We need an unshielded Cat6 keystone jack for our wall plates and patch panels: an RJ45 socket in front, with the four-pair cable going in straight from behind, 180 degrees from the plug. Installers fit dozens a day, often in shallow boxes. They want to snap it in from behind and free it with a thumb, under 30 N and without tools, and to wire it with the 110-type punch-down tool they already carry. It's a cheap product, about 1 million a year.

The panel is 1.6 mm thick, with holes 14.8 wide and 19.3 high on 18 mm centres, and the standard face is 14.5 x 16. Stay within 25 mm behind the panel's front. The socket follows IEC 60603-7: plug body 11.68 x 6.6, eight contacts at 1.02 pitch, latch caught 2.4 behind the face through slots 6.3 and 4.06 wide, blades 5.89 to 6.15 from the plug's latch side. It should last 750 insertions, hold a 50 N pull on the cord, and survive somebody pushing in a six-position phone plug. Wires are 22 to 26 AWG with 0.8 to 1.0 mm insulation. Each position should take 20 terminations, and the tool hits with about 100 N. Every path carries 1.5 A at 100 milliohms or less. Mated crosstalk has to meet Cat6: 54 dB at 100 MHz and 46 dB at 250. It's for indoor use, unsealed, with plastics of flame class V0.

We're a connector maker. Two limits: no moulds with loose pieces that somebody loads by hand, and nobody adjusting contacts or tuning single jacks on the line.

The designer's answer:

Sizes are in millimetres. x runs back from the face, and z runs up from its centre.

**1. What the brief really loads**

- A cord pull of 50 N runs from the plug's latch through the body into the panel's back.
- A punch of 100 N pushes forward too, on parts that also hold soldered and pressed joints.
- The contacts must press on any legal plug. I aim for 1 N or more on gold.
- Crosstalk is the hardest target. The plug itself couples pair 3-6 to pair 4-5, and the jack has to offset that.

**2. Getting from plug to wires in 25 mm**

The panel's front sits at x 7.3, so everything must end before x 32.3. I stand a circuit board upright across the jack, from x 17.0 to 18.6. Contact springs enter it from the front and wire contacts from behind.

- *A board lying flat* loses on depth. At the same 16.7 length, it would start behind the plug's stop at x 9.7 and end at 26.4. Forks 6.2 long off its end reach 32.6, before any post covers them.
- *Bent metal leads without a board* lose on crosstalk. The paths must cross to reach the wire rows, and each correction would need a new die. On a board it is new artwork.

The finished jack ends at x 27.3, which is 20.0 behind the panel's front.

**3. Holding the panel with the body itself**

The housing is V0 polycarbonate. A fixed ramp 1.5 high hooks over the hole's top edge, and a moulded latch snaps in below. A separate metal clip would also work, but it adds a part and an assembly step to a cheap product.

- The latch is 11.6 wide and 1.2 thick at its root. It reaches 11.9 forward to a hook 1.0 high.
- Nose and free latch span 19.6, so a 19.3 hole keeps the latch bent by 0.3 and the ramp up on its edge.
- Release takes 1.3 of bend in all. Strain is 1.5 × 1.2 × 1.3 / 11.9² = 1.7 percent.
- Force is 2300 × 11.6 × 1.2³ × 1.3 / (4 × 11.9³) = 9 N. Strain and force both come out a little higher, because the arm thickens toward the hook.
- The nose's underside stops the latch after about 2.2 at its tip. With a thumb at x 12.0, strain is then about 3 × 1.2 × 2.2 / (7.2 × (3 × 14.5 − 7.2)) = 3.0 percent, under the 4 commonly allowed for a rare, brief bend in polycarbonate.
- Four side lugs at x 9.1 take the cord's pull on the panel's back.

**4. Pressing on every plug**

The cavity is 11.9 x 6.8 at its stop wall and opens toward the face with 0.5 degrees of draft. The springs' crowns stand 5.1 below its ceiling, so blades at 5.89 to 6.15 press them down 0.8 to 1.05.

The springs are phosphor bronze, 0.35 thick and 0.45 wide at the crown. Arm and leg widen to 1.35 at the root to even out the stress. Each tip rests under a lip in the cavity floor. The foot is bent further than it sits, which gives 0.25 of preload at the tip. I estimate 1.1 to 1.6 N per contact, still to be tested.

Roots 1.35 wide cannot stand side by side at 1.02 pitch, so they are spread over rows 2.4 apart, three in all. Within a row the ears keep at least 2.04 − 1.65 = 0.39 apart.

**5. Offsetting the plug's crosstalk**

Eight like springs would run parallel and add to the plug's coupling. I use three forms, so that springs 3 and 5 rise clear of 4 and 6. Plates on the board's inner layers, not drawn here, are to do the rest in two stages. They are trimmed once, on the first articles, so no jack is tuned on the line.

**6. Gripping wires with a tool that installers own**

Each wire contact is a fork of phosphor bronze 0.4 thick. Its slot of 0.32 is narrower than the 0.40 copper of 26 AWG, and its V mouth cuts the insulation.

The fork's tail is a needle eye, 1.35 x 0.4 as stamped. Its diagonal of 1.41 is 0.21 tight in a 1.2 hole. I press it in because the forks stand on the side where the springs are soldered. Soldering them too would need a second pass on the side where the carrier sits.

The terminal block, also V0 polycarbonate, has two rows of posts. Its wire slots are 0.7 wide at the bottom, so they pinch the insulation as strain relief. They end level with a shelf at x 22.4, on which the tool trims the wire.

**7. Closing the jack without screws**

A carrier of V0 glass-filled PBT grips the springs' roots and fits between the plug's stop wall and the board. Two barbs on the terminal block snap into windows in the housing's cheeks. Four crush ribs on the block reach 0.04 past the board's face and clamp it.

FR4 boards of 1.6 are commonly sold within 10 percent, so from 1.44 to 1.76. The thickest moves the forks back by 0.16, and would drive them into pockets that ended only 0.10 beyond their tips. So the pockets end 0.26 beyond them.

**Making**

- *Housing:* injection moulded along the plug's axis, with four slides for ramp, hook, lugs and windows. The space behind the plug's catches is open to the rear, so the rear core forms them. The teeth between the springs' slots are 0.4 thick and about 0.8 long, so that they fill.
- *Carrier and terminal block:* two-part moulds without slides.
- *Springs:* progressive die, then nickel, with gold at the crown where the plug wipes. Centre-line bend radii are 1.25 or more.
- *Forks:* stamped flat, then tin on nickel.
- *Board:* FR4, 1.6 thick, with the fork holes held to 1.2 within 0.05.
- *Bought parts:* no catalogue parts.

**Assembly**

1. Press the springs into the carrier by their ears: low, high, then long.
2. Put the board on their tails.
3. Wave-solder the eight tails on the board's bare back, with the fork holes covered.
4. Press in the eight forks over an anvil. The carrier is stepped to leave room for it.
5. Push the terminal block over the forks.
6. Slide this insert into the housing until both barbs snap. Flared slots centre the springs' tips, with (0.86 − 0.30) / 2 = 0.28 of margin each way.
7. Test continuity, insulation and crosstalk.

**Check against the brief**

- *Depth of 25 behind the panel's front:* met, 20.0.
- *18 centres:* met; the jack is 16.2 wide.
- *Hole, panel and face:* met. The face is 14.5 x 16, and there is 1.8 between hook and lugs for the 1.6 panel. A hole over 19.6 high would leave the latch without preload.
- *Thumb release under 30 N, no tools:* no tools are needed, but the force is to be tested. It is about 10 N at the hook, and a thumb behind the panel presses nearer the latch's root and needs more. At x 12.0 that is about 10 × 2 × 11.9³ / (7.2² × (3 × 11.9 − 7.2)) = 23 N, but behind x 13 it is over 30. Before release the latch needs a thumb pad ahead of x 13, which isn't in the model yet.
- *IEC 60603-7 socket:* met on sizes, with 0.1 a side around the plug at the stop.
- *50 N cord pull:* met by calculation for a straight pull. One plug catch alone sees 50 / (2.4 × 2.3) = 9 MPa in shear. The upper two lugs take about 31 N. With the jack against one side of its hole, the worse one sees 15.5 / (0.6 × 0.55) = 47 MPa, below the resin's yield of about 60.
- *100 N punch:* met by calculation with the jack's face on a firm support. At an end wire, 82 N lands on one cheek: 82 / (0.85 × 6.15) = 16 MPa. In the panel, an end wire of the upper row would put about 80 N on one lug, 80 / (0.6 × 0.7) = 190 MPa, and crush it. So the wires must be punched before the jack is snapped in.
- *750 insertions:* to be tested.
- *Six-position plug:* to be tested. It presses pins 1 and 8 further than a proper plug does, and I expect a set of up to 0.07. The force left on a proper plug has to be worked out; if it is under 1 N, the arms must be reshaped.
- *110-type tool:* to be tested, once its blade has been checked against the 0.7 slots.
- *22 to 26 AWG:* to be tested for grip over the range.
- *20 terminations:* missed in one case. Wire of 23 AWG or thicker sets the tines slightly, so that slot should not be used again for 26 AWG. Before release the fork needs new tines that spring back from 22 AWG and are shown by test to grip 26 AWG afterwards. Their length, width and slot still have to be worked out, and the model shows the old ones. The count on like wire is to be tested.
- *1.5 A and 100 milliohms:* to be tested. The spring adds at most about 15 mm × 0.11 / 0.158 = 10 milliohms.
- *Cat6 crosstalk:* to be tested. With the worst plug, I expect some pairs to come out up to 1 dB short at 250 MHz before trimming. The board's plates must win that back before release.
- *V0 plastics:* not shown yet. The resins are called out as V0, but no grade is picked, and a rating holds only from a listed thickness up. Each grade must be listed V0 at its piece's thinnest wall.
- *No loose mould pieces, no adjusting on the line:* met.
- *Cheap:* not costed.

One more weak spot is the board's thickness. With 0.04 of crush, a board under 1.56 would sit loose, by 0.12 at 1.44. Before release the block needs longer, slimmer ribs that clamp every board from 1.44 to 1.76. Their reach and section still have to be worked out, with the force that the thickest board then puts on the barbs. The model doesn't have these ribs yet.

design.py (build123d, millimetres) builds the pieces and their assembly, and ends with product, the parts list, where each made piece names the folder of its shop programs. Its other words: bodies: what moves as one, the first standing still; joins: how the copies of a body hold; flexible: thin and springy; stops: copies that meet at the end of a range; order: each copy with the way it comes from, and how far; show: about six seconds of the product at work; stands: false if it is held, hung or bolted down; mounted: what a wall, door or bench holds; part_of: the larger machine; limbs: a latch, tab or flap that bends as part of its piece; yearly: how many are made in a year; spec: the ratings, loads, sizes and flows of such a product; tools: tool points with their payload.

FILE: design.py
"""Cat6 unshielded 180-degree keystone jack. The datum is the centre of the face; x runs back along the plug's axis."""
from math import cos, radians, sin, tan

from build123d import *


DRAFT = 0.5
SLOPE = tan(radians(DRAFT))
PLAY = 0.1
EDGE_R, CORNER_R = 0.2, 0.4
AMPS = 1.5  # rating of each of the eight paths

# Keystone mount: face 14.5 x 16, for a hole of 14.8 x 19.3 in a panel of 1.6
FACE_W, FACE_H, NOSE_L = 14.5, 16.0, 10.3
PANEL_FRONT, PANEL_BACK = 7.3, 9.1
RAMP_W, RAMP_FOOT, RAMP_H, LAND = 11.6, 5.3, 1.5, 0.3
LUG_H, LUG_Z = 1.2, (5.6, -7.4)
LATCH_W, LATCH_T, LATCH_KNEE, KNEE_R = 11.6, 1.2, 6.5, 2.0
LATCH_SPAN, HOOK_H = 19.6, 1.0  # from the nose's top to the free arm, so that the hole preloads it by 0.3
LATCH_TIP, TIP_Z, TIP_T, HOOK_KNEE = 4.7, -10.2, 0.2, 5.5  # the hook's ramp starts above the edge of the tilted hole, and flattens at its knee
LATCH_ROOT, ROOT_R, LATCH_BAY_W = 19.2, 0.5, 12.8  # the latch runs on between the feet
LATCH_SWING = 8.5  # until it meets the nose; the hook clears the panel at 6.5

# Housing
LENGTH, REAR_W, REAR_H, WALL = 20.4, 16.2, 22.4, 1.1
ROOF_KNEE, ROOF_W, ROOF_STEP, FOOT_X = 15.2, 12.4, 0.15, 14.3
LABEL_W, LABEL_Z, LABEL_DEPTH = 12.2, -7.1, 0.4
WINDOW_X, WINDOW_L, WINDOW_H = 17.2, 2.1, 4.0

# RJ45 cavity, IEC 60603-7: 11.9 x 6.8, latch slots 6.3 and 4.06, catch 2.4 behind the face, pitch 1.02
CAVITY_W, CAVITY_H, FLOOR_Z = 11.9, 6.8, -2.7  # at the stop; the draft opens it toward the face
CATCH_X, CATCH_W, CATCH_TOP, PITCH = 2.4, 6.3, 5.7, 1.02
NOTCH_W, NOTCH_TOP, NOTCH_L = 4.06, 7.3, 0.8  # the narrow notch has its full height at the face only, so that the roof fills
SLOT_W, SPARE_X, SPARE_DEPTH = 0.62, 2.7, 0.3  # the comb in the floor: eight slots guide the springs, and a spare one lies on each side
LIP_Z, LIP_L = -3.1, 0.8  # each nose presses up on a lip at the front of its slot
WELL_X = 5.0  # the teeth are no longer than the lips, so that they fill, and an open well follows
KNEE_Z, RAKE = -4.2, 10  # they follow the tips' path down to the bottom wall, so that a pressed tip stays 0.5 or more between them
FLARE_L, FLARE = 0.3, 22  # they are pointed where the tips enter
STOP_X, STOP_BACK, STOP_Z = 8.5, 9.7, -0.4  # the wall that stops the plug

# Rooms behind the face, sized at the rear opening
SILL = LABEL_DEPTH + WALL
POCKET_W, POCKET_TOP = REAR_W - 2 * WALL, 10.0
THROAT_W, THROAT_TOP, SEAT_TOP, SEAT_Z = 12.4, 7.0, -3.7, -7.1
CHANNEL_W, CHANNEL_Z, CORING, SIDE_CORING = 6.7, 1.8, 2.0, 1.0
LEDGE_Z, LEDGE_W, ROOF_T = 7.4, 1.1, 1.5

# Board
BOARD_X, BOARD_T, BOARD_W, BOARD_Z = 17.0, 1.6, 13.6, (-6.9, 9.8)
BOARD_SPREAD = 0.16  # boards are sold within 10 percent of their thickness
BOARD_NOTCH, BOARD_R, SPRING_HOLE, IDC_HOLE = 1.15, 0.5, 0.8, 1.2
BOARD_BACK = BOARD_X + BOARD_T
TAIL_OUT = 0.5

# Contact springs: a plug's blades (crimp height 5.89 to 6.15) press each crown down 0.8 to 1.05, with 1 N or more
SPRING_T, SPRING_W, CROWN_R, BEND_R = 0.35, 0.45, 2.0, 1.25
SPRING_RADII = (BEND_R, BEND_R, CROWN_R, BEND_R)  # heel, foot, crown, toe
CROWN_Z = -1.0
TIP_UNDER, PRELOAD = 0.1, 0.25  # the nose runs on under its lip, and the foot is bent further than it sits
TOE_L, TOE_SLOPE, TIP_W, TIP_L = 0.4, 50, 0.3, 1.0  # a tapered toe leads it in there, and lands on the slot's bottom as an overtravel stop
ARM_X, ARM_W = 10.0, 1.35  # arm and leg widen to the root, for even stress
EAR_W, EAR_L, TOOTH, TOOTH_L = 1.65, 0.4, 0.06, 0.4  # the root is pushed in by its ears, which seat on the carrier, and is barbed
TAIL_W, POINT_L = 0.5, 0.4
SPRING_SWING = 7  # the most that a plug turns an arm
FORMS = {  # crown; slopes of nose, arm and leg; foot of the leg; row of the tail. 3 and 5 rise clear of 4 and 6, which offsets crosstalk
    "high": (7.0, 28, 28, 71, 12.5, 0.6),
    "low": (6.9, 32, 39, 60, 12.6, -1.8),
    "long": (6.8, 26, 15, 58, 10.4, 3.0),
}
PINS = {"high": (1, 7), "low": (2, 4, 6, 8), "long": (3, 5)}
PIN_Y = {pin: (pin - 4.5) * PITCH for pin in range(1, 9)}
SPRING_AT = {pin: (PIN_Y[pin], FORMS[form][-1]) for form, pins in PINS.items() for pin in pins}

# Carrier
CARRIER_W, CARRIER_TOP, TONGUE_X, ROOT_X = 12.2, 4.0, 5.6, 15.7
STEP_X, STEP_Z = 14.0, -4.4  # it leaves room for the anvil under the lower IDCs
GRIP, FUNNEL = 0.02, 0.2

# Terminal block: 110-type slots for 22 to 26 AWG
BLOCK_W, POST_L, ROW_Z, ROW_T = 15.7, 6.9, 5.7, 5.3
SHELF_L, SHELF_H = 2.0, 0.85  # the wire slots end level with the shelf, on which the tool trims the wire
WIRE_Y, WIRE_SLOT, MOUTH_W, MOUTH_L = (-4.75, -1.9, 1.9, 4.75), 0.7, 1.5, 0.7
BARB_H, BARB_OUT, BARB_T = 3.0, 0.55, 1.0
BARB_CATCH, BLOCK_X = WINDOW_X + WINDOW_L, LENGTH + 0.05  # the rows stand just off the housing, so that the barbs can pass their catches
BASE_X = BOARD_BACK + 0.8  # the base stands clear of the solder joints
RIB_Y, RIB_Z, RIB_W, RIB_L, CRUSH = 6.0, (-3.6, 8.4), 1.1, 2.2, 0.04  # the crests of four crush ribs clamp the board; one under 1.56 sits loose

# Insulation displacement contact (IDC): short tines flatten the copper with 20 to 35 N, and the posts back their tips
# From 23 AWG they take a slight set, so a slot that has held such wire is not used again for 26
IDC_T, IDC_W, IDC_L, IDC_TIP, IDC_ROOM = 0.4, 2.4, 6.2, 0.2, 0.04
IDC_SLOT, IDC_ROOT, IDC_MOUTH_W, IDC_MOUTH_L, IDC_R = 0.32, 2.6, 1.2, 0.9, 0.15
EYE_W, EYE_FLAT, EYE_SLOT, NECK_W, IDC_TAIL_L = 1.35, 0.6, 0.5, 1.1, 2.4  # needle-eye press-fit tail, as stamped: the plated hole closes it
PASSAGE_T, PASSAGE_MOUTH = 0.55, 1.1  # the block's passages are funnels that end over the forks' tips
IDC_PINS = ((1, 2, 8, 7), (3, 6, 5, 4))  # lower row, upper row
IDC_AT = {pin: (y, z) for row, z in zip(IDC_PINS, (-ROW_Z, ROW_Z)) for pin, y in zip(row, WIRE_Y)}

TOP, RIDGE, UNDER = FACE_H / 2, REAR_H / 2, -REAR_H / 2
LIFT = LATCH_SPAN + HOOK_H - TOP  # the hook's tip is lowest


def across(points, width):
    """A side profile (x, z), extruded evenly to both sides."""
    with BuildPart() as prism:
        with BuildSketch(Plane.XZ):
            Polygon(*points, align=None)
        extrude(amount=width / 2, both=True)
    return prism.part


def along(x0, x1, width, z0, z1, ys=(0,), taper=DRAFT, r=0):
    """A rectangle at x0, one at each y, that narrows by its draft toward x1."""
    with BuildPart() as prism:
        with BuildSketch(Plane.YZ.offset(x0)):
            with Locations(*[(y, (z0 + z1) / 2) for y in ys]):
                RectangleRounded(width, z1 - z0, r) if r else Rectangle(width, z1 - z0)
        extrude(amount=x1 - x0, taper=taper)
    return prism.part


def underside(x):
    return -TOP - x * SLOPE


def seat_z(x):
    return SEAT_Z + (LENGTH - x) * SLOPE


def onward(point, slope, run):
    return point[0] + run, point[1] + run * tan(radians(slope))


def crown(form):
    """The corner of nose and arm, over the crown's arc."""
    x, nose, arm = FORMS[form][:3]
    reach, lean = CROWN_R / cos(radians(nose + arm) / 2), radians(nose - arm) / 2
    return x - reach * sin(lean), CROWN_Z - SPRING_T / 2 - CROWN_R + reach * cos(lean)


def lip_x(form):
    """Where the upper face of a spring's nose passes under its lip."""
    (x, z), slope = crown(form), radians(FORMS[form][1])
    return x - (z + SPRING_T / 2 / cos(slope) - LIP_Z) / tan(slope)


def plug_room():
    """What opens to the face: the cavity, the stepped latch notch and the label field."""
    grow = STOP_X * SLOPE
    with BuildPart() as room:
        add(along(0, STOP_X, CAVITY_W + 2 * grow, FLOOR_Z - grow, FLOOR_Z + CAVITY_H + grow))
        add(along(0, CATCH_X, CATCH_W, 0, CATCH_TOP, taper=0))
        add(across([(0, 0), (CATCH_X, 0), (CATCH_X, THROAT_TOP), (NOTCH_L, THROAT_TOP), (0, NOTCH_TOP)], NOTCH_W))
        add(along(0, LABEL_DEPTH, LABEL_W, LABEL_Z, FLOOR_Z, taper=0))
    return room.part


def raked(x, top, width):
    """A room in the comb, from the well forward to x. Its front is upright down to the knee, and raked below."""
    foot = x + (KNEE_Z - seat_z(x)) * tan(radians(RAKE))
    return across([(WELL_X, top + (WELL_X - x) * SLOPE), (x, top), (x, KNEE_Z), (foot, seat_z(foot)), (WELL_X, seat_z(WELL_X))], width)


def insert_room():
    """What opens to the rear: the board's pocket, the carrier's seat, the springs' slots and the room behind the catch."""
    ledge_y, spare_y = POCKET_W / 2, PIN_Y[8] + PITCH
    comb_x, mouth = lip_x("low"), SLOT_W + 2 * FLARE_L * tan(radians(FLARE))
    with BuildPart() as room:
        add(along(LENGTH, NOSE_L + WALL, POCKET_W, SEAT_Z, POCKET_TOP, r=CORNER_R))
        add(across([(NOSE_L, TOP - ROOF_T), (ROOF_KNEE, RIDGE - ROOF_T), (ROOF_KNEE + ROOF_T, POCKET_TOP + PLAY), (NOSE_L, RIDGE)], REAR_W), mode=Mode.SUBTRACT)
        # The board bears on a ledge in each upper corner, and below on the carrier; the side walls are free to spring over the barbs
        add(along(BOARD_X, NOSE_L, 2 * LEDGE_W, LEDGE_Z, RIDGE, (-ledge_y, ledge_y), -DRAFT), mode=Mode.SUBTRACT)
        for x, top in ((STOP_BACK, THROAT_TOP), (WELL_X, SEAT_TOP)):
            add(along(LENGTH, x, THROAT_W, SEAT_Z, top, r=CORNER_R))
        add(along(LENGTH, CATCH_X, CHANNEL_W, CHANNEL_Z, THROAT_TOP))
        for width, z0, z1 in ((CORING, THROAT_TOP - CORING, THROAT_TOP), (SIDE_CORING, SEAT_Z, SEAT_TOP)):
            add(along(LENGTH, SILL, width, z0, z1, ((width - THROAT_W) / 2, (THROAT_W - width) / 2), r=CORNER_R))
        # Well, and the comb's slots with their flared mouths and the pockets under their lips
        add(along(STOP_BACK, WELL_X, 2 * spare_y + SLOT_W + PLAY, SEAT_TOP - WALL, STOP_Z))
        add(along(WELL_X, SPARE_X, SLOT_W, FLOOR_Z - SPARE_DEPTH, FLOOR_Z + PLAY, (-spare_y, spare_y), 0))
        add(raked(comb_x, FLOOR_Z, 7 * PITCH + mouth))
        add(along(comb_x, comb_x - FLARE_L, mouth, KNEE_Z, LIP_Z, PIN_Y.values(), FLARE))
        for form, pins in PINS.items():
            slot = raked(lip_x(form), FLOOR_Z, SLOT_W) + raked(lip_x(form) - LIP_L, LIP_Z, SLOT_W)
            with Locations(*[(0, PIN_Y[pin]) for pin in pins]):
                add(slot)
    return room.part


def latch_room():
    """The bay between the feet, in which the latch swings."""
    return along(LATCH_ROOT, 0, LATCH_BAY_W, -LIFT, underside(LATCH_ROOT), taper=-DRAFT)


def latch(width):
    """The cantilever under the nose, with its hook."""
    seat, back = TOP - LATCH_SPAN, UNDER + LATCH_T
    with BuildPart() as arm:
        with BuildSketch(Plane.XZ) as profile:
            Polygon((LATCH_TIP, TIP_Z), (LATCH_TIP, TIP_Z - TIP_T), (HOOK_KNEE, seat), (PANEL_FRONT - LAND, -LIFT), (PANEL_FRONT, -LIFT), (PANEL_FRONT, seat),
                    (LATCH_ROOT, UNDER), (LATCH_ROOT, back), onward((LATCH_ROOT, back), DRAFT, LATCH_KNEE - LATCH_ROOT), align=None)
            fillet([v for v in profile.vertices() if LATCH_TIP + PLAY < v.X < LATCH_KNEE + PLAY], KNEE_R)
        extrude(amount=width / 2, both=True)
    return arm.part


def make_housing():
    with BuildPart() as housing:
        # Nose
        add(across([(0, TOP), (0, -TOP), (NOSE_L, underside(NOSE_L)), (NOSE_L, TOP)], FACE_W))
        fillet(housing.edges().filter_by_position(Axis.X, 0, PANEL_BACK), EDGE_R)
        # Rear shell with its feet, and the roof that stands proud of its cheeks
        with BuildPart() as shell:
            add(across([(NOSE_L, TOP - ROOF_STEP), (NOSE_L, underside(NOSE_L)), (FOOT_X, underside(FOOT_X)), (FOOT_X, UNDER),
                        (LENGTH, UNDER), (LENGTH, RIDGE - ROOF_STEP), (ROOF_KNEE, RIDGE - ROOF_STEP)], REAR_W))
            fillet(shell.edges().filter_by(Axis.Y).group_by(Axis.Z)[0].sort_by(Axis.X)[-1], 3 * EDGE_R)
        add(across([(NOSE_L, TOP), (NOSE_L, 0), (LENGTH, 0), (LENGTH, RIDGE), (ROOF_KNEE, RIDGE)], ROOF_W))
        add(latch_room(), mode=Mode.SUBTRACT)
        # Fixed ramp and latch hook bear on the panel's front, the four lugs on its back
        add(across([(RAMP_FOOT, TOP), (PANEL_FRONT, TOP), (PANEL_FRONT, TOP + RAMP_H), (PANEL_FRONT - LAND, TOP + RAMP_H)], RAMP_W))
        add(latch(LATCH_W))
        fillet(housing.edges().sort_by_distance((LATCH_ROOT, 0, UNDER + LATCH_T))[0], ROOT_R)
        with BuildSketch(Plane.XZ):
            with Locations(*[(NOSE_L, z) for z in LUG_Z]):
                RectangleRounded(2 * (NOSE_L - PANEL_BACK), LUG_H, 1.5 * EDGE_R)
        extrude(amount=REAR_W / 2, both=True)
        # Rooms and the windows for the terminal block's barbs
        add(plug_room(), mode=Mode.SUBTRACT)
        add(insert_room(), mode=Mode.SUBTRACT)
        with BuildSketch(Plane.XZ):
            with Locations((WINDOW_X + WINDOW_L / 2, 0)):
                RectangleRounded(WINDOW_L, WINDOW_H, 1.5 * EDGE_R)
        extrude(amount=REAR_W / 2, both=True, mode=Mode.SUBTRACT)
    return housing.part


def make_carrier():
    bottom = seat_z(STEP_X)
    with BuildPart() as carrier:
        # A channel that lies on the housing's bottom wall, between the plug's stop and the board; its tongue slides in under the cavity's floor
        add(along(STEP_X, STOP_BACK, CARRIER_W, bottom, CARRIER_TOP, r=CORNER_R))
        add(along(STEP_X, TONGUE_X, CARRIER_W, bottom, SEAT_TOP - 1.5 * PLAY, r=CORNER_R))
        add(along(STEP_X, BOARD_X, CARRIER_W, STEP_Z, CARRIER_TOP, r=CORNER_R))
        add(along(TONGUE_X, ROOT_X, CARRIER_W - 2 * WALL, bottom + WALL - PLAY, TOP, r=CORNER_R), mode=Mode.SUBTRACT)
        # The back wall bears on the board and grips the springs' roots, in slots with a lead-in
        funnel = [(ROOT_X, SPRING_T / 2 + FUNNEL / 2), (ROOT_X + FUNNEL, (SPRING_T - GRIP) / 2), (BOARD_X, (SPRING_T - GRIP) / 2)]
        slot = across([*[(x, -z) for x, z in funnel], *funnel[::-1]], ARM_W + GRIP)
        with Locations(*[(0, y, z) for y, z in SPRING_AT.values()]):
            add(slot, mode=Mode.SUBTRACT)
    return carrier.part


def spring_path(form):
    """Corners of a spring's centre line: tail, heel, foot of the leg, crown, toe and tip."""
    _, nose, arm, leg, foot_x, row = FORMS[form]
    top = crown(form)
    foot = onward(top, -arm, foot_x - top[0])
    toe = onward(top, nose, lip_x(form) - TIP_UNDER - top[0])
    return [(BOARD_BACK + TAIL_OUT, row), onward(foot, leg, (row - foot[1]) / tan(radians(leg))), foot, top, toe, onward(toe, TOE_SLOPE, -TOE_L)]


def spring_plan(form):
    """One edge of a spring seen from above, as x and half width: tip, nose, arm, ear, barbed root and pointed tail."""
    path, root, ear, tooth = spring_path(form), ARM_W / 2, ROOT_X - EAR_L, ROOT_X + TOOTH_L
    (tip, _), (tail, _) = path[-1], path[0]
    return [(tip, TIP_W / 2), (tip + TIP_L, SPRING_W / 2), (ARM_X, SPRING_W / 2), (ear, root), (ear, EAR_W / 2), (ROOT_X, EAR_W / 2), (ROOT_X, root),
            (tooth, root), (tooth, root + TOOTH), (tooth + TOOTH_L, root), (BOARD_X - 2 * PLAY, root), (BOARD_X, TAIL_W / 2),
            (tail - POINT_L, TAIL_W / 2), (tail, TIP_W / 2)]


def make_spring(form):
    half = [(0, TIP_W / 2), *spring_plan(form)]
    with BuildPart() as spring:
        with BuildSketch(Plane.XZ):
            with BuildLine():
                FilletPolyline(*spring_path(form), radius=SPRING_RADII)
            trace(line_width=SPRING_T)
        extrude(amount=EAR_W, both=True)
        with BuildSketch():
            Polygon(*[(x, -y) for x, y in half], *half[::-1], align=None)
        extrude(amount=TOP, both=True, mode=Mode.INTERSECT)
    return spring.part


def make_high_spring():
    return make_spring("high")


def make_low_spring():
    return make_spring("low")


def make_long_spring():
    return make_spring("long")


def make_board():
    with BuildPart() as board:
        with BuildSketch() as outline:
            with Locations((0, sum(BOARD_Z) / 2)):
                Rectangle(BOARD_W, BOARD_Z[1] - BOARD_Z[0])
            with Locations((-BOARD_W / 2, 0), (BOARD_W / 2, 0)):
                Rectangle(2 * BOARD_NOTCH, WINDOW_H, mode=Mode.SUBTRACT)
            fillet(outline.vertices(), BOARD_R)
            with Locations(*SPRING_AT.values()):
                Circle(SPRING_HOLE / 2, mode=Mode.SUBTRACT)
            with Locations(*IDC_AT.values()):
                Circle(IDC_HOLE / 2, mode=Mode.SUBTRACT)
        extrude(amount=BOARD_T)
    return board.part


def idc_flank():
    """One outer edge of an IDC, as x and half width, from the point of its tail to the tip of a tine."""
    eye = -BOARD_T / 2
    return [(-IDC_TAIL_L, TAIL_W / 2), (eye - EYE_FLAT / 2, EYE_W / 2), (eye + EYE_FLAT / 2, EYE_W / 2), (0, NECK_W / 2), (0, IDC_W / 2),
            (IDC_L - 2 * IDC_TIP, IDC_W / 2), (IDC_L, IDC_W / 2 - IDC_TIP)]


def idc_jaw():
    """One edge of its slot, from the root to the mouth."""
    return [(IDC_ROOT, IDC_SLOT / 2), (IDC_L - IDC_MOUTH_L, IDC_SLOT / 2), (IDC_L, IDC_MOUTH_W / 2)]


def make_idc():
    """A fork on a press-fit tail. Its V mouth cuts the insulation; its shoulders, at x = 0, stand on the board."""
    with BuildPart() as idc:
        with BuildSketch() as outline:
            Polygon((-IDC_TAIL_L, 0), (IDC_ROOT, 0), *idc_jaw(), *idc_flank()[::-1], align=None)
            mirror(about=Plane.XZ)
            fillet([v for v in outline.vertices() if abs(v.X - IDC_ROOT) < PLAY], IDC_R)
            with Locations((-BOARD_T / 2, 0)):
                SlotOverall(BOARD_T, EYE_SLOT, mode=Mode.SUBTRACT)
        extrude(amount=IDC_T / 2, both=True)
    return idc.part


def passages():
    """The eight pockets in the terminal block, which close on the forks toward their tips."""
    end = BOARD_BACK + BOARD_SPREAD + IDC_L + PLAY  # a thick board moves the forks back
    with BuildPart() as pocket:
        with BuildSketch(Plane.YZ.offset(BASE_X)):
            Rectangle(IDC_W + IDC_ROOM + 2 * (end - BASE_X) * SLOPE, PASSAGE_MOUTH)
        with BuildSketch(Plane.YZ.offset(end)):
            Rectangle(IDC_W + IDC_ROOM, PASSAGE_T)
        loft()
    return [Pos(0, y, z) * pocket.part for y, z in IDC_AT.values()]

def make_block():
    seat, end = LENGTH + SHELF_L, LENGTH + POST_L
    side = POCKET_W / 2 - PLAY
    with BuildPart() as block:
        # Upper row of posts on its shelf
        add(along(BLOCK_X, end, BLOCK_W, ROW_Z - ROW_T / 2, ROW_Z + ROW_T / 2))
        fillet(block.edges().group_by(Axis.X)[-1], 2 * EDGE_R)
        add(along(BLOCK_X, seat, BLOCK_W, ROW_Z, ROW_Z + ROW_T / 2 + SHELF_H))
        # Wire slots with flared mouths
        throat = WIRE_SLOT / 2 + (end - seat) * SLOPE
        half = [(seat, WIRE_SLOT / 2), (end - MOUTH_L, throat), (end, MOUTH_W / 2)]
        with BuildSketch():
            with Locations(*[(0, y) for y in WIRE_Y]):
                Polygon(*[(x, -y) for x, y in half], *half[::-1], align=None)
        extrude(amount=REAR_H, mode=Mode.SUBTRACT)
        mirror(about=Plane.XY)
        # Base, which enters the housing, and its crush ribs
        add(along(BLOCK_X, BASE_X, 2 * side, SEAT_Z + PLAY, POCKET_TOP - PLAY, r=CORNER_R))
        for z in RIB_Z:
            add(along(BASE_X, BOARD_BACK - CRUSH, RIB_W, z - RIB_L / 2, z + RIB_L / 2, (-RIB_Y, RIB_Y), 30))
        # Barbs
        start = WINDOW_X + 2 * PLAY
        barb = [(start, side - BARB_T), (BLOCK_X, side - BARB_T), (BLOCK_X, side), (BARB_CATCH, side), (BARB_CATCH, side + BARB_OUT),
                (BARB_CATCH - LAND, side + BARB_OUT), (start, side - PLAY)]
        with BuildSketch():
            Polygon(*barb, align=None)
            mirror(about=Plane.XZ)
        extrude(amount=BARB_H / 2, both=True)
        add(passages(), mode=Mode.SUBTRACT)
    return block.part

if __name__ == "__main__":
    datum = Location((0, 0, LIFT))
    high, low, long, idc = make_high_spring(), make_low_spring(), make_long_spring(), make_idc()
    assembly = Compound(children=[
        datum * make_housing(),  # Housing-1
        datum * make_carrier(),  # Contact carrier-1
        *[datum * Pos(Y=PIN_Y[pin]) * high for pin in PINS["high"]],  # High contact spring
        *[datum * Pos(Y=PIN_Y[pin]) * low for pin in PINS["low"]],  # Low contact spring
        *[datum * Pos(Y=PIN_Y[pin]) * long for pin in PINS["long"]],  # Long contact spring
        datum * Location(Plane.YZ.offset(BOARD_X)) * make_board(),  # Circuit board-1
        *[datum * Pos(BOARD_BACK, y, z) * idc for y, z in IDC_AT.values()],  # IDC contact
        datum * make_block(),  # Terminal block-1
    ])

springs = {pin: f"{form.title()} contact spring-{k + 1}" for form, pins in PINS.items() for k, pin in enumerate(pins)}
idcs = [f"IDC contact-{pin}" for pin in PIN_Y]

product = {
    "name": "Cat6 180-degree keystone jack",
    "yearly": 1000000,
    "pieces": {
        "Housing": {"folder": "housing", "material": "PC V0", "finish": "#ecedea plastic"},
        "Contact carrier": {"folder": "carrier", "material": "PBT-GF30 V0", "finish": "#e4e2de plastic"},
        **{f"{form.title()} contact spring": {"folder": f"{form}_spring", "material": "phosphor bronze", "finish": "gold", "flexible": True} for form in FORMS},
        "Circuit board": {"folder": "board", "material": "FR4", "finish": "green"},
        "IDC contact": {"folder": "idc", "material": "phosphor bronze", "finish": "tin"},
        "Terminal block": {"folder": "block", "material": "PC V0", "finish": "#f3efdc plastic"},
    },
    "bodies": {"jack": ["Housing-1"]},
    "joins": [
        *[[spring, "Contact carrier-1", "press"] for spring in springs.values()],  # barbed
        *[[spring, "Circuit board-1", "solder"] for spring in springs.values()],
        *[[contact, "Circuit board-1", "press"] for contact in idcs],  # needle eyes
        ["Terminal block-1", "Housing-1", "snap"],  # the housing's side walls spring over the barbs; board and carrier are shut in
    ],
    "limbs": [
        {"name": "latch", "of": "Housing-1", "box": [[LATCH_TIP - PLAY, -LATCH_W / 2 - PLAY, -LIFT - PLAY], [LATCH_ROOT, LATCH_W / 2 + PLAY, UNDER + LATCH_T + PLAY]],
         "at": [LATCH_ROOT, 0, LIFT + UNDER + LATCH_T / 2], "axis": [0, 1, 0], "range": [0, LATCH_SWING]},
        *[{"name": f"contact {pin}", "of": spring, "box": [[0, -ARM_W, SEAT_Z], [ROOT_X - EAR_L, ARM_W, CARRIER_TOP]],
           "at": [ROOT_X - EAR_L, PIN_Y[pin], LIFT + SPRING_AT[pin][1]], "axis": [0, -1, 0], "range": [0, SPRING_SWING]} for pin, spring in springs.items()],
    ],
    "stops": [{"joint": "latch", "at": LATCH_SWING, "between": ["latch", "Housing-1"]}],
    "order": [
        {"group": "insert", "steps": [
            {"put": ["Contact carrier-1"]},
            *[{"put": [springs[pin] for pin in PINS[form]], "from": [-1, 0, 0], "travel": 15} for form in ("low", "high", "long")],
            {"put": ["Circuit board-1"], "from": [1, 0, 0], "travel": 8},  # the eight tails are wave-soldered on its bare back, in a pallet that covers the IDCs' holes
            {"put": idcs, "from": [1, 0, 0], "travel": 8},  # pressed in over an anvil, without solder
            {"put": ["Terminal block-1"], "from": [1, 0, 0], "travel": 12},
        ]},
        {"put": ["Housing-1"]},
        {"put": ["@insert"], "from": [1, 0, 0], "travel": 24},
    ],
    "show": [
        {"move": {"latch": LATCH_SWING}, "seconds": 1.2},
        {"move": {"latch": 0}, "seconds": 0.6},
        {"move": {f"contact {pin}": SPRING_SWING for pin in PIN_Y}, "seconds": 1.4},
        {"move": {f"contact {pin}": 0 for pin in PIN_Y}, "seconds": 1},
        {"move": {"latch": LATCH_SWING}, "seconds": 1.2},
        {"move": {"latch": 0}, "seconds": 0.6},
    ],
    "stands": False,
    "mounted": ["Housing-1"],
    "part_of": "patch panel",  # or a wall plate
    "spec": {
        "size": [LENGTH + POST_L, REAR_W, LIFT + RIDGE],
        "mates": [["Housing-1", "keystone jack"], ["Housing-1", "RJ45 jack"]],
        "swap": {"pull": [1, 0, 0], "grip": "Housing-1", "release": "latch", "tools": False},  # it tilts off its fixed ramp first, and new wires take a punch-down tool
        "grams": 6,
        "loads": [
            {"on": "Housing-1", "newtons": 50, "way": [-1, 0, 0], "at": [CATCH_X, NOTCH_W / 2, LIFT + CATCH_TOP]},  # pull on a latched plug, all on one of its two catches
            {"on": "Terminal block-1", "newtons": 100, "way": [-1, 0, 0], "at": [LENGTH + SHELF_L, WIRE_Y[2], LIFT + ROW_Z]},  # the blow of a punch-down tool
        ],
        "amps": {springs[1]: AMPS, idcs[0]: AMPS},
    },
}
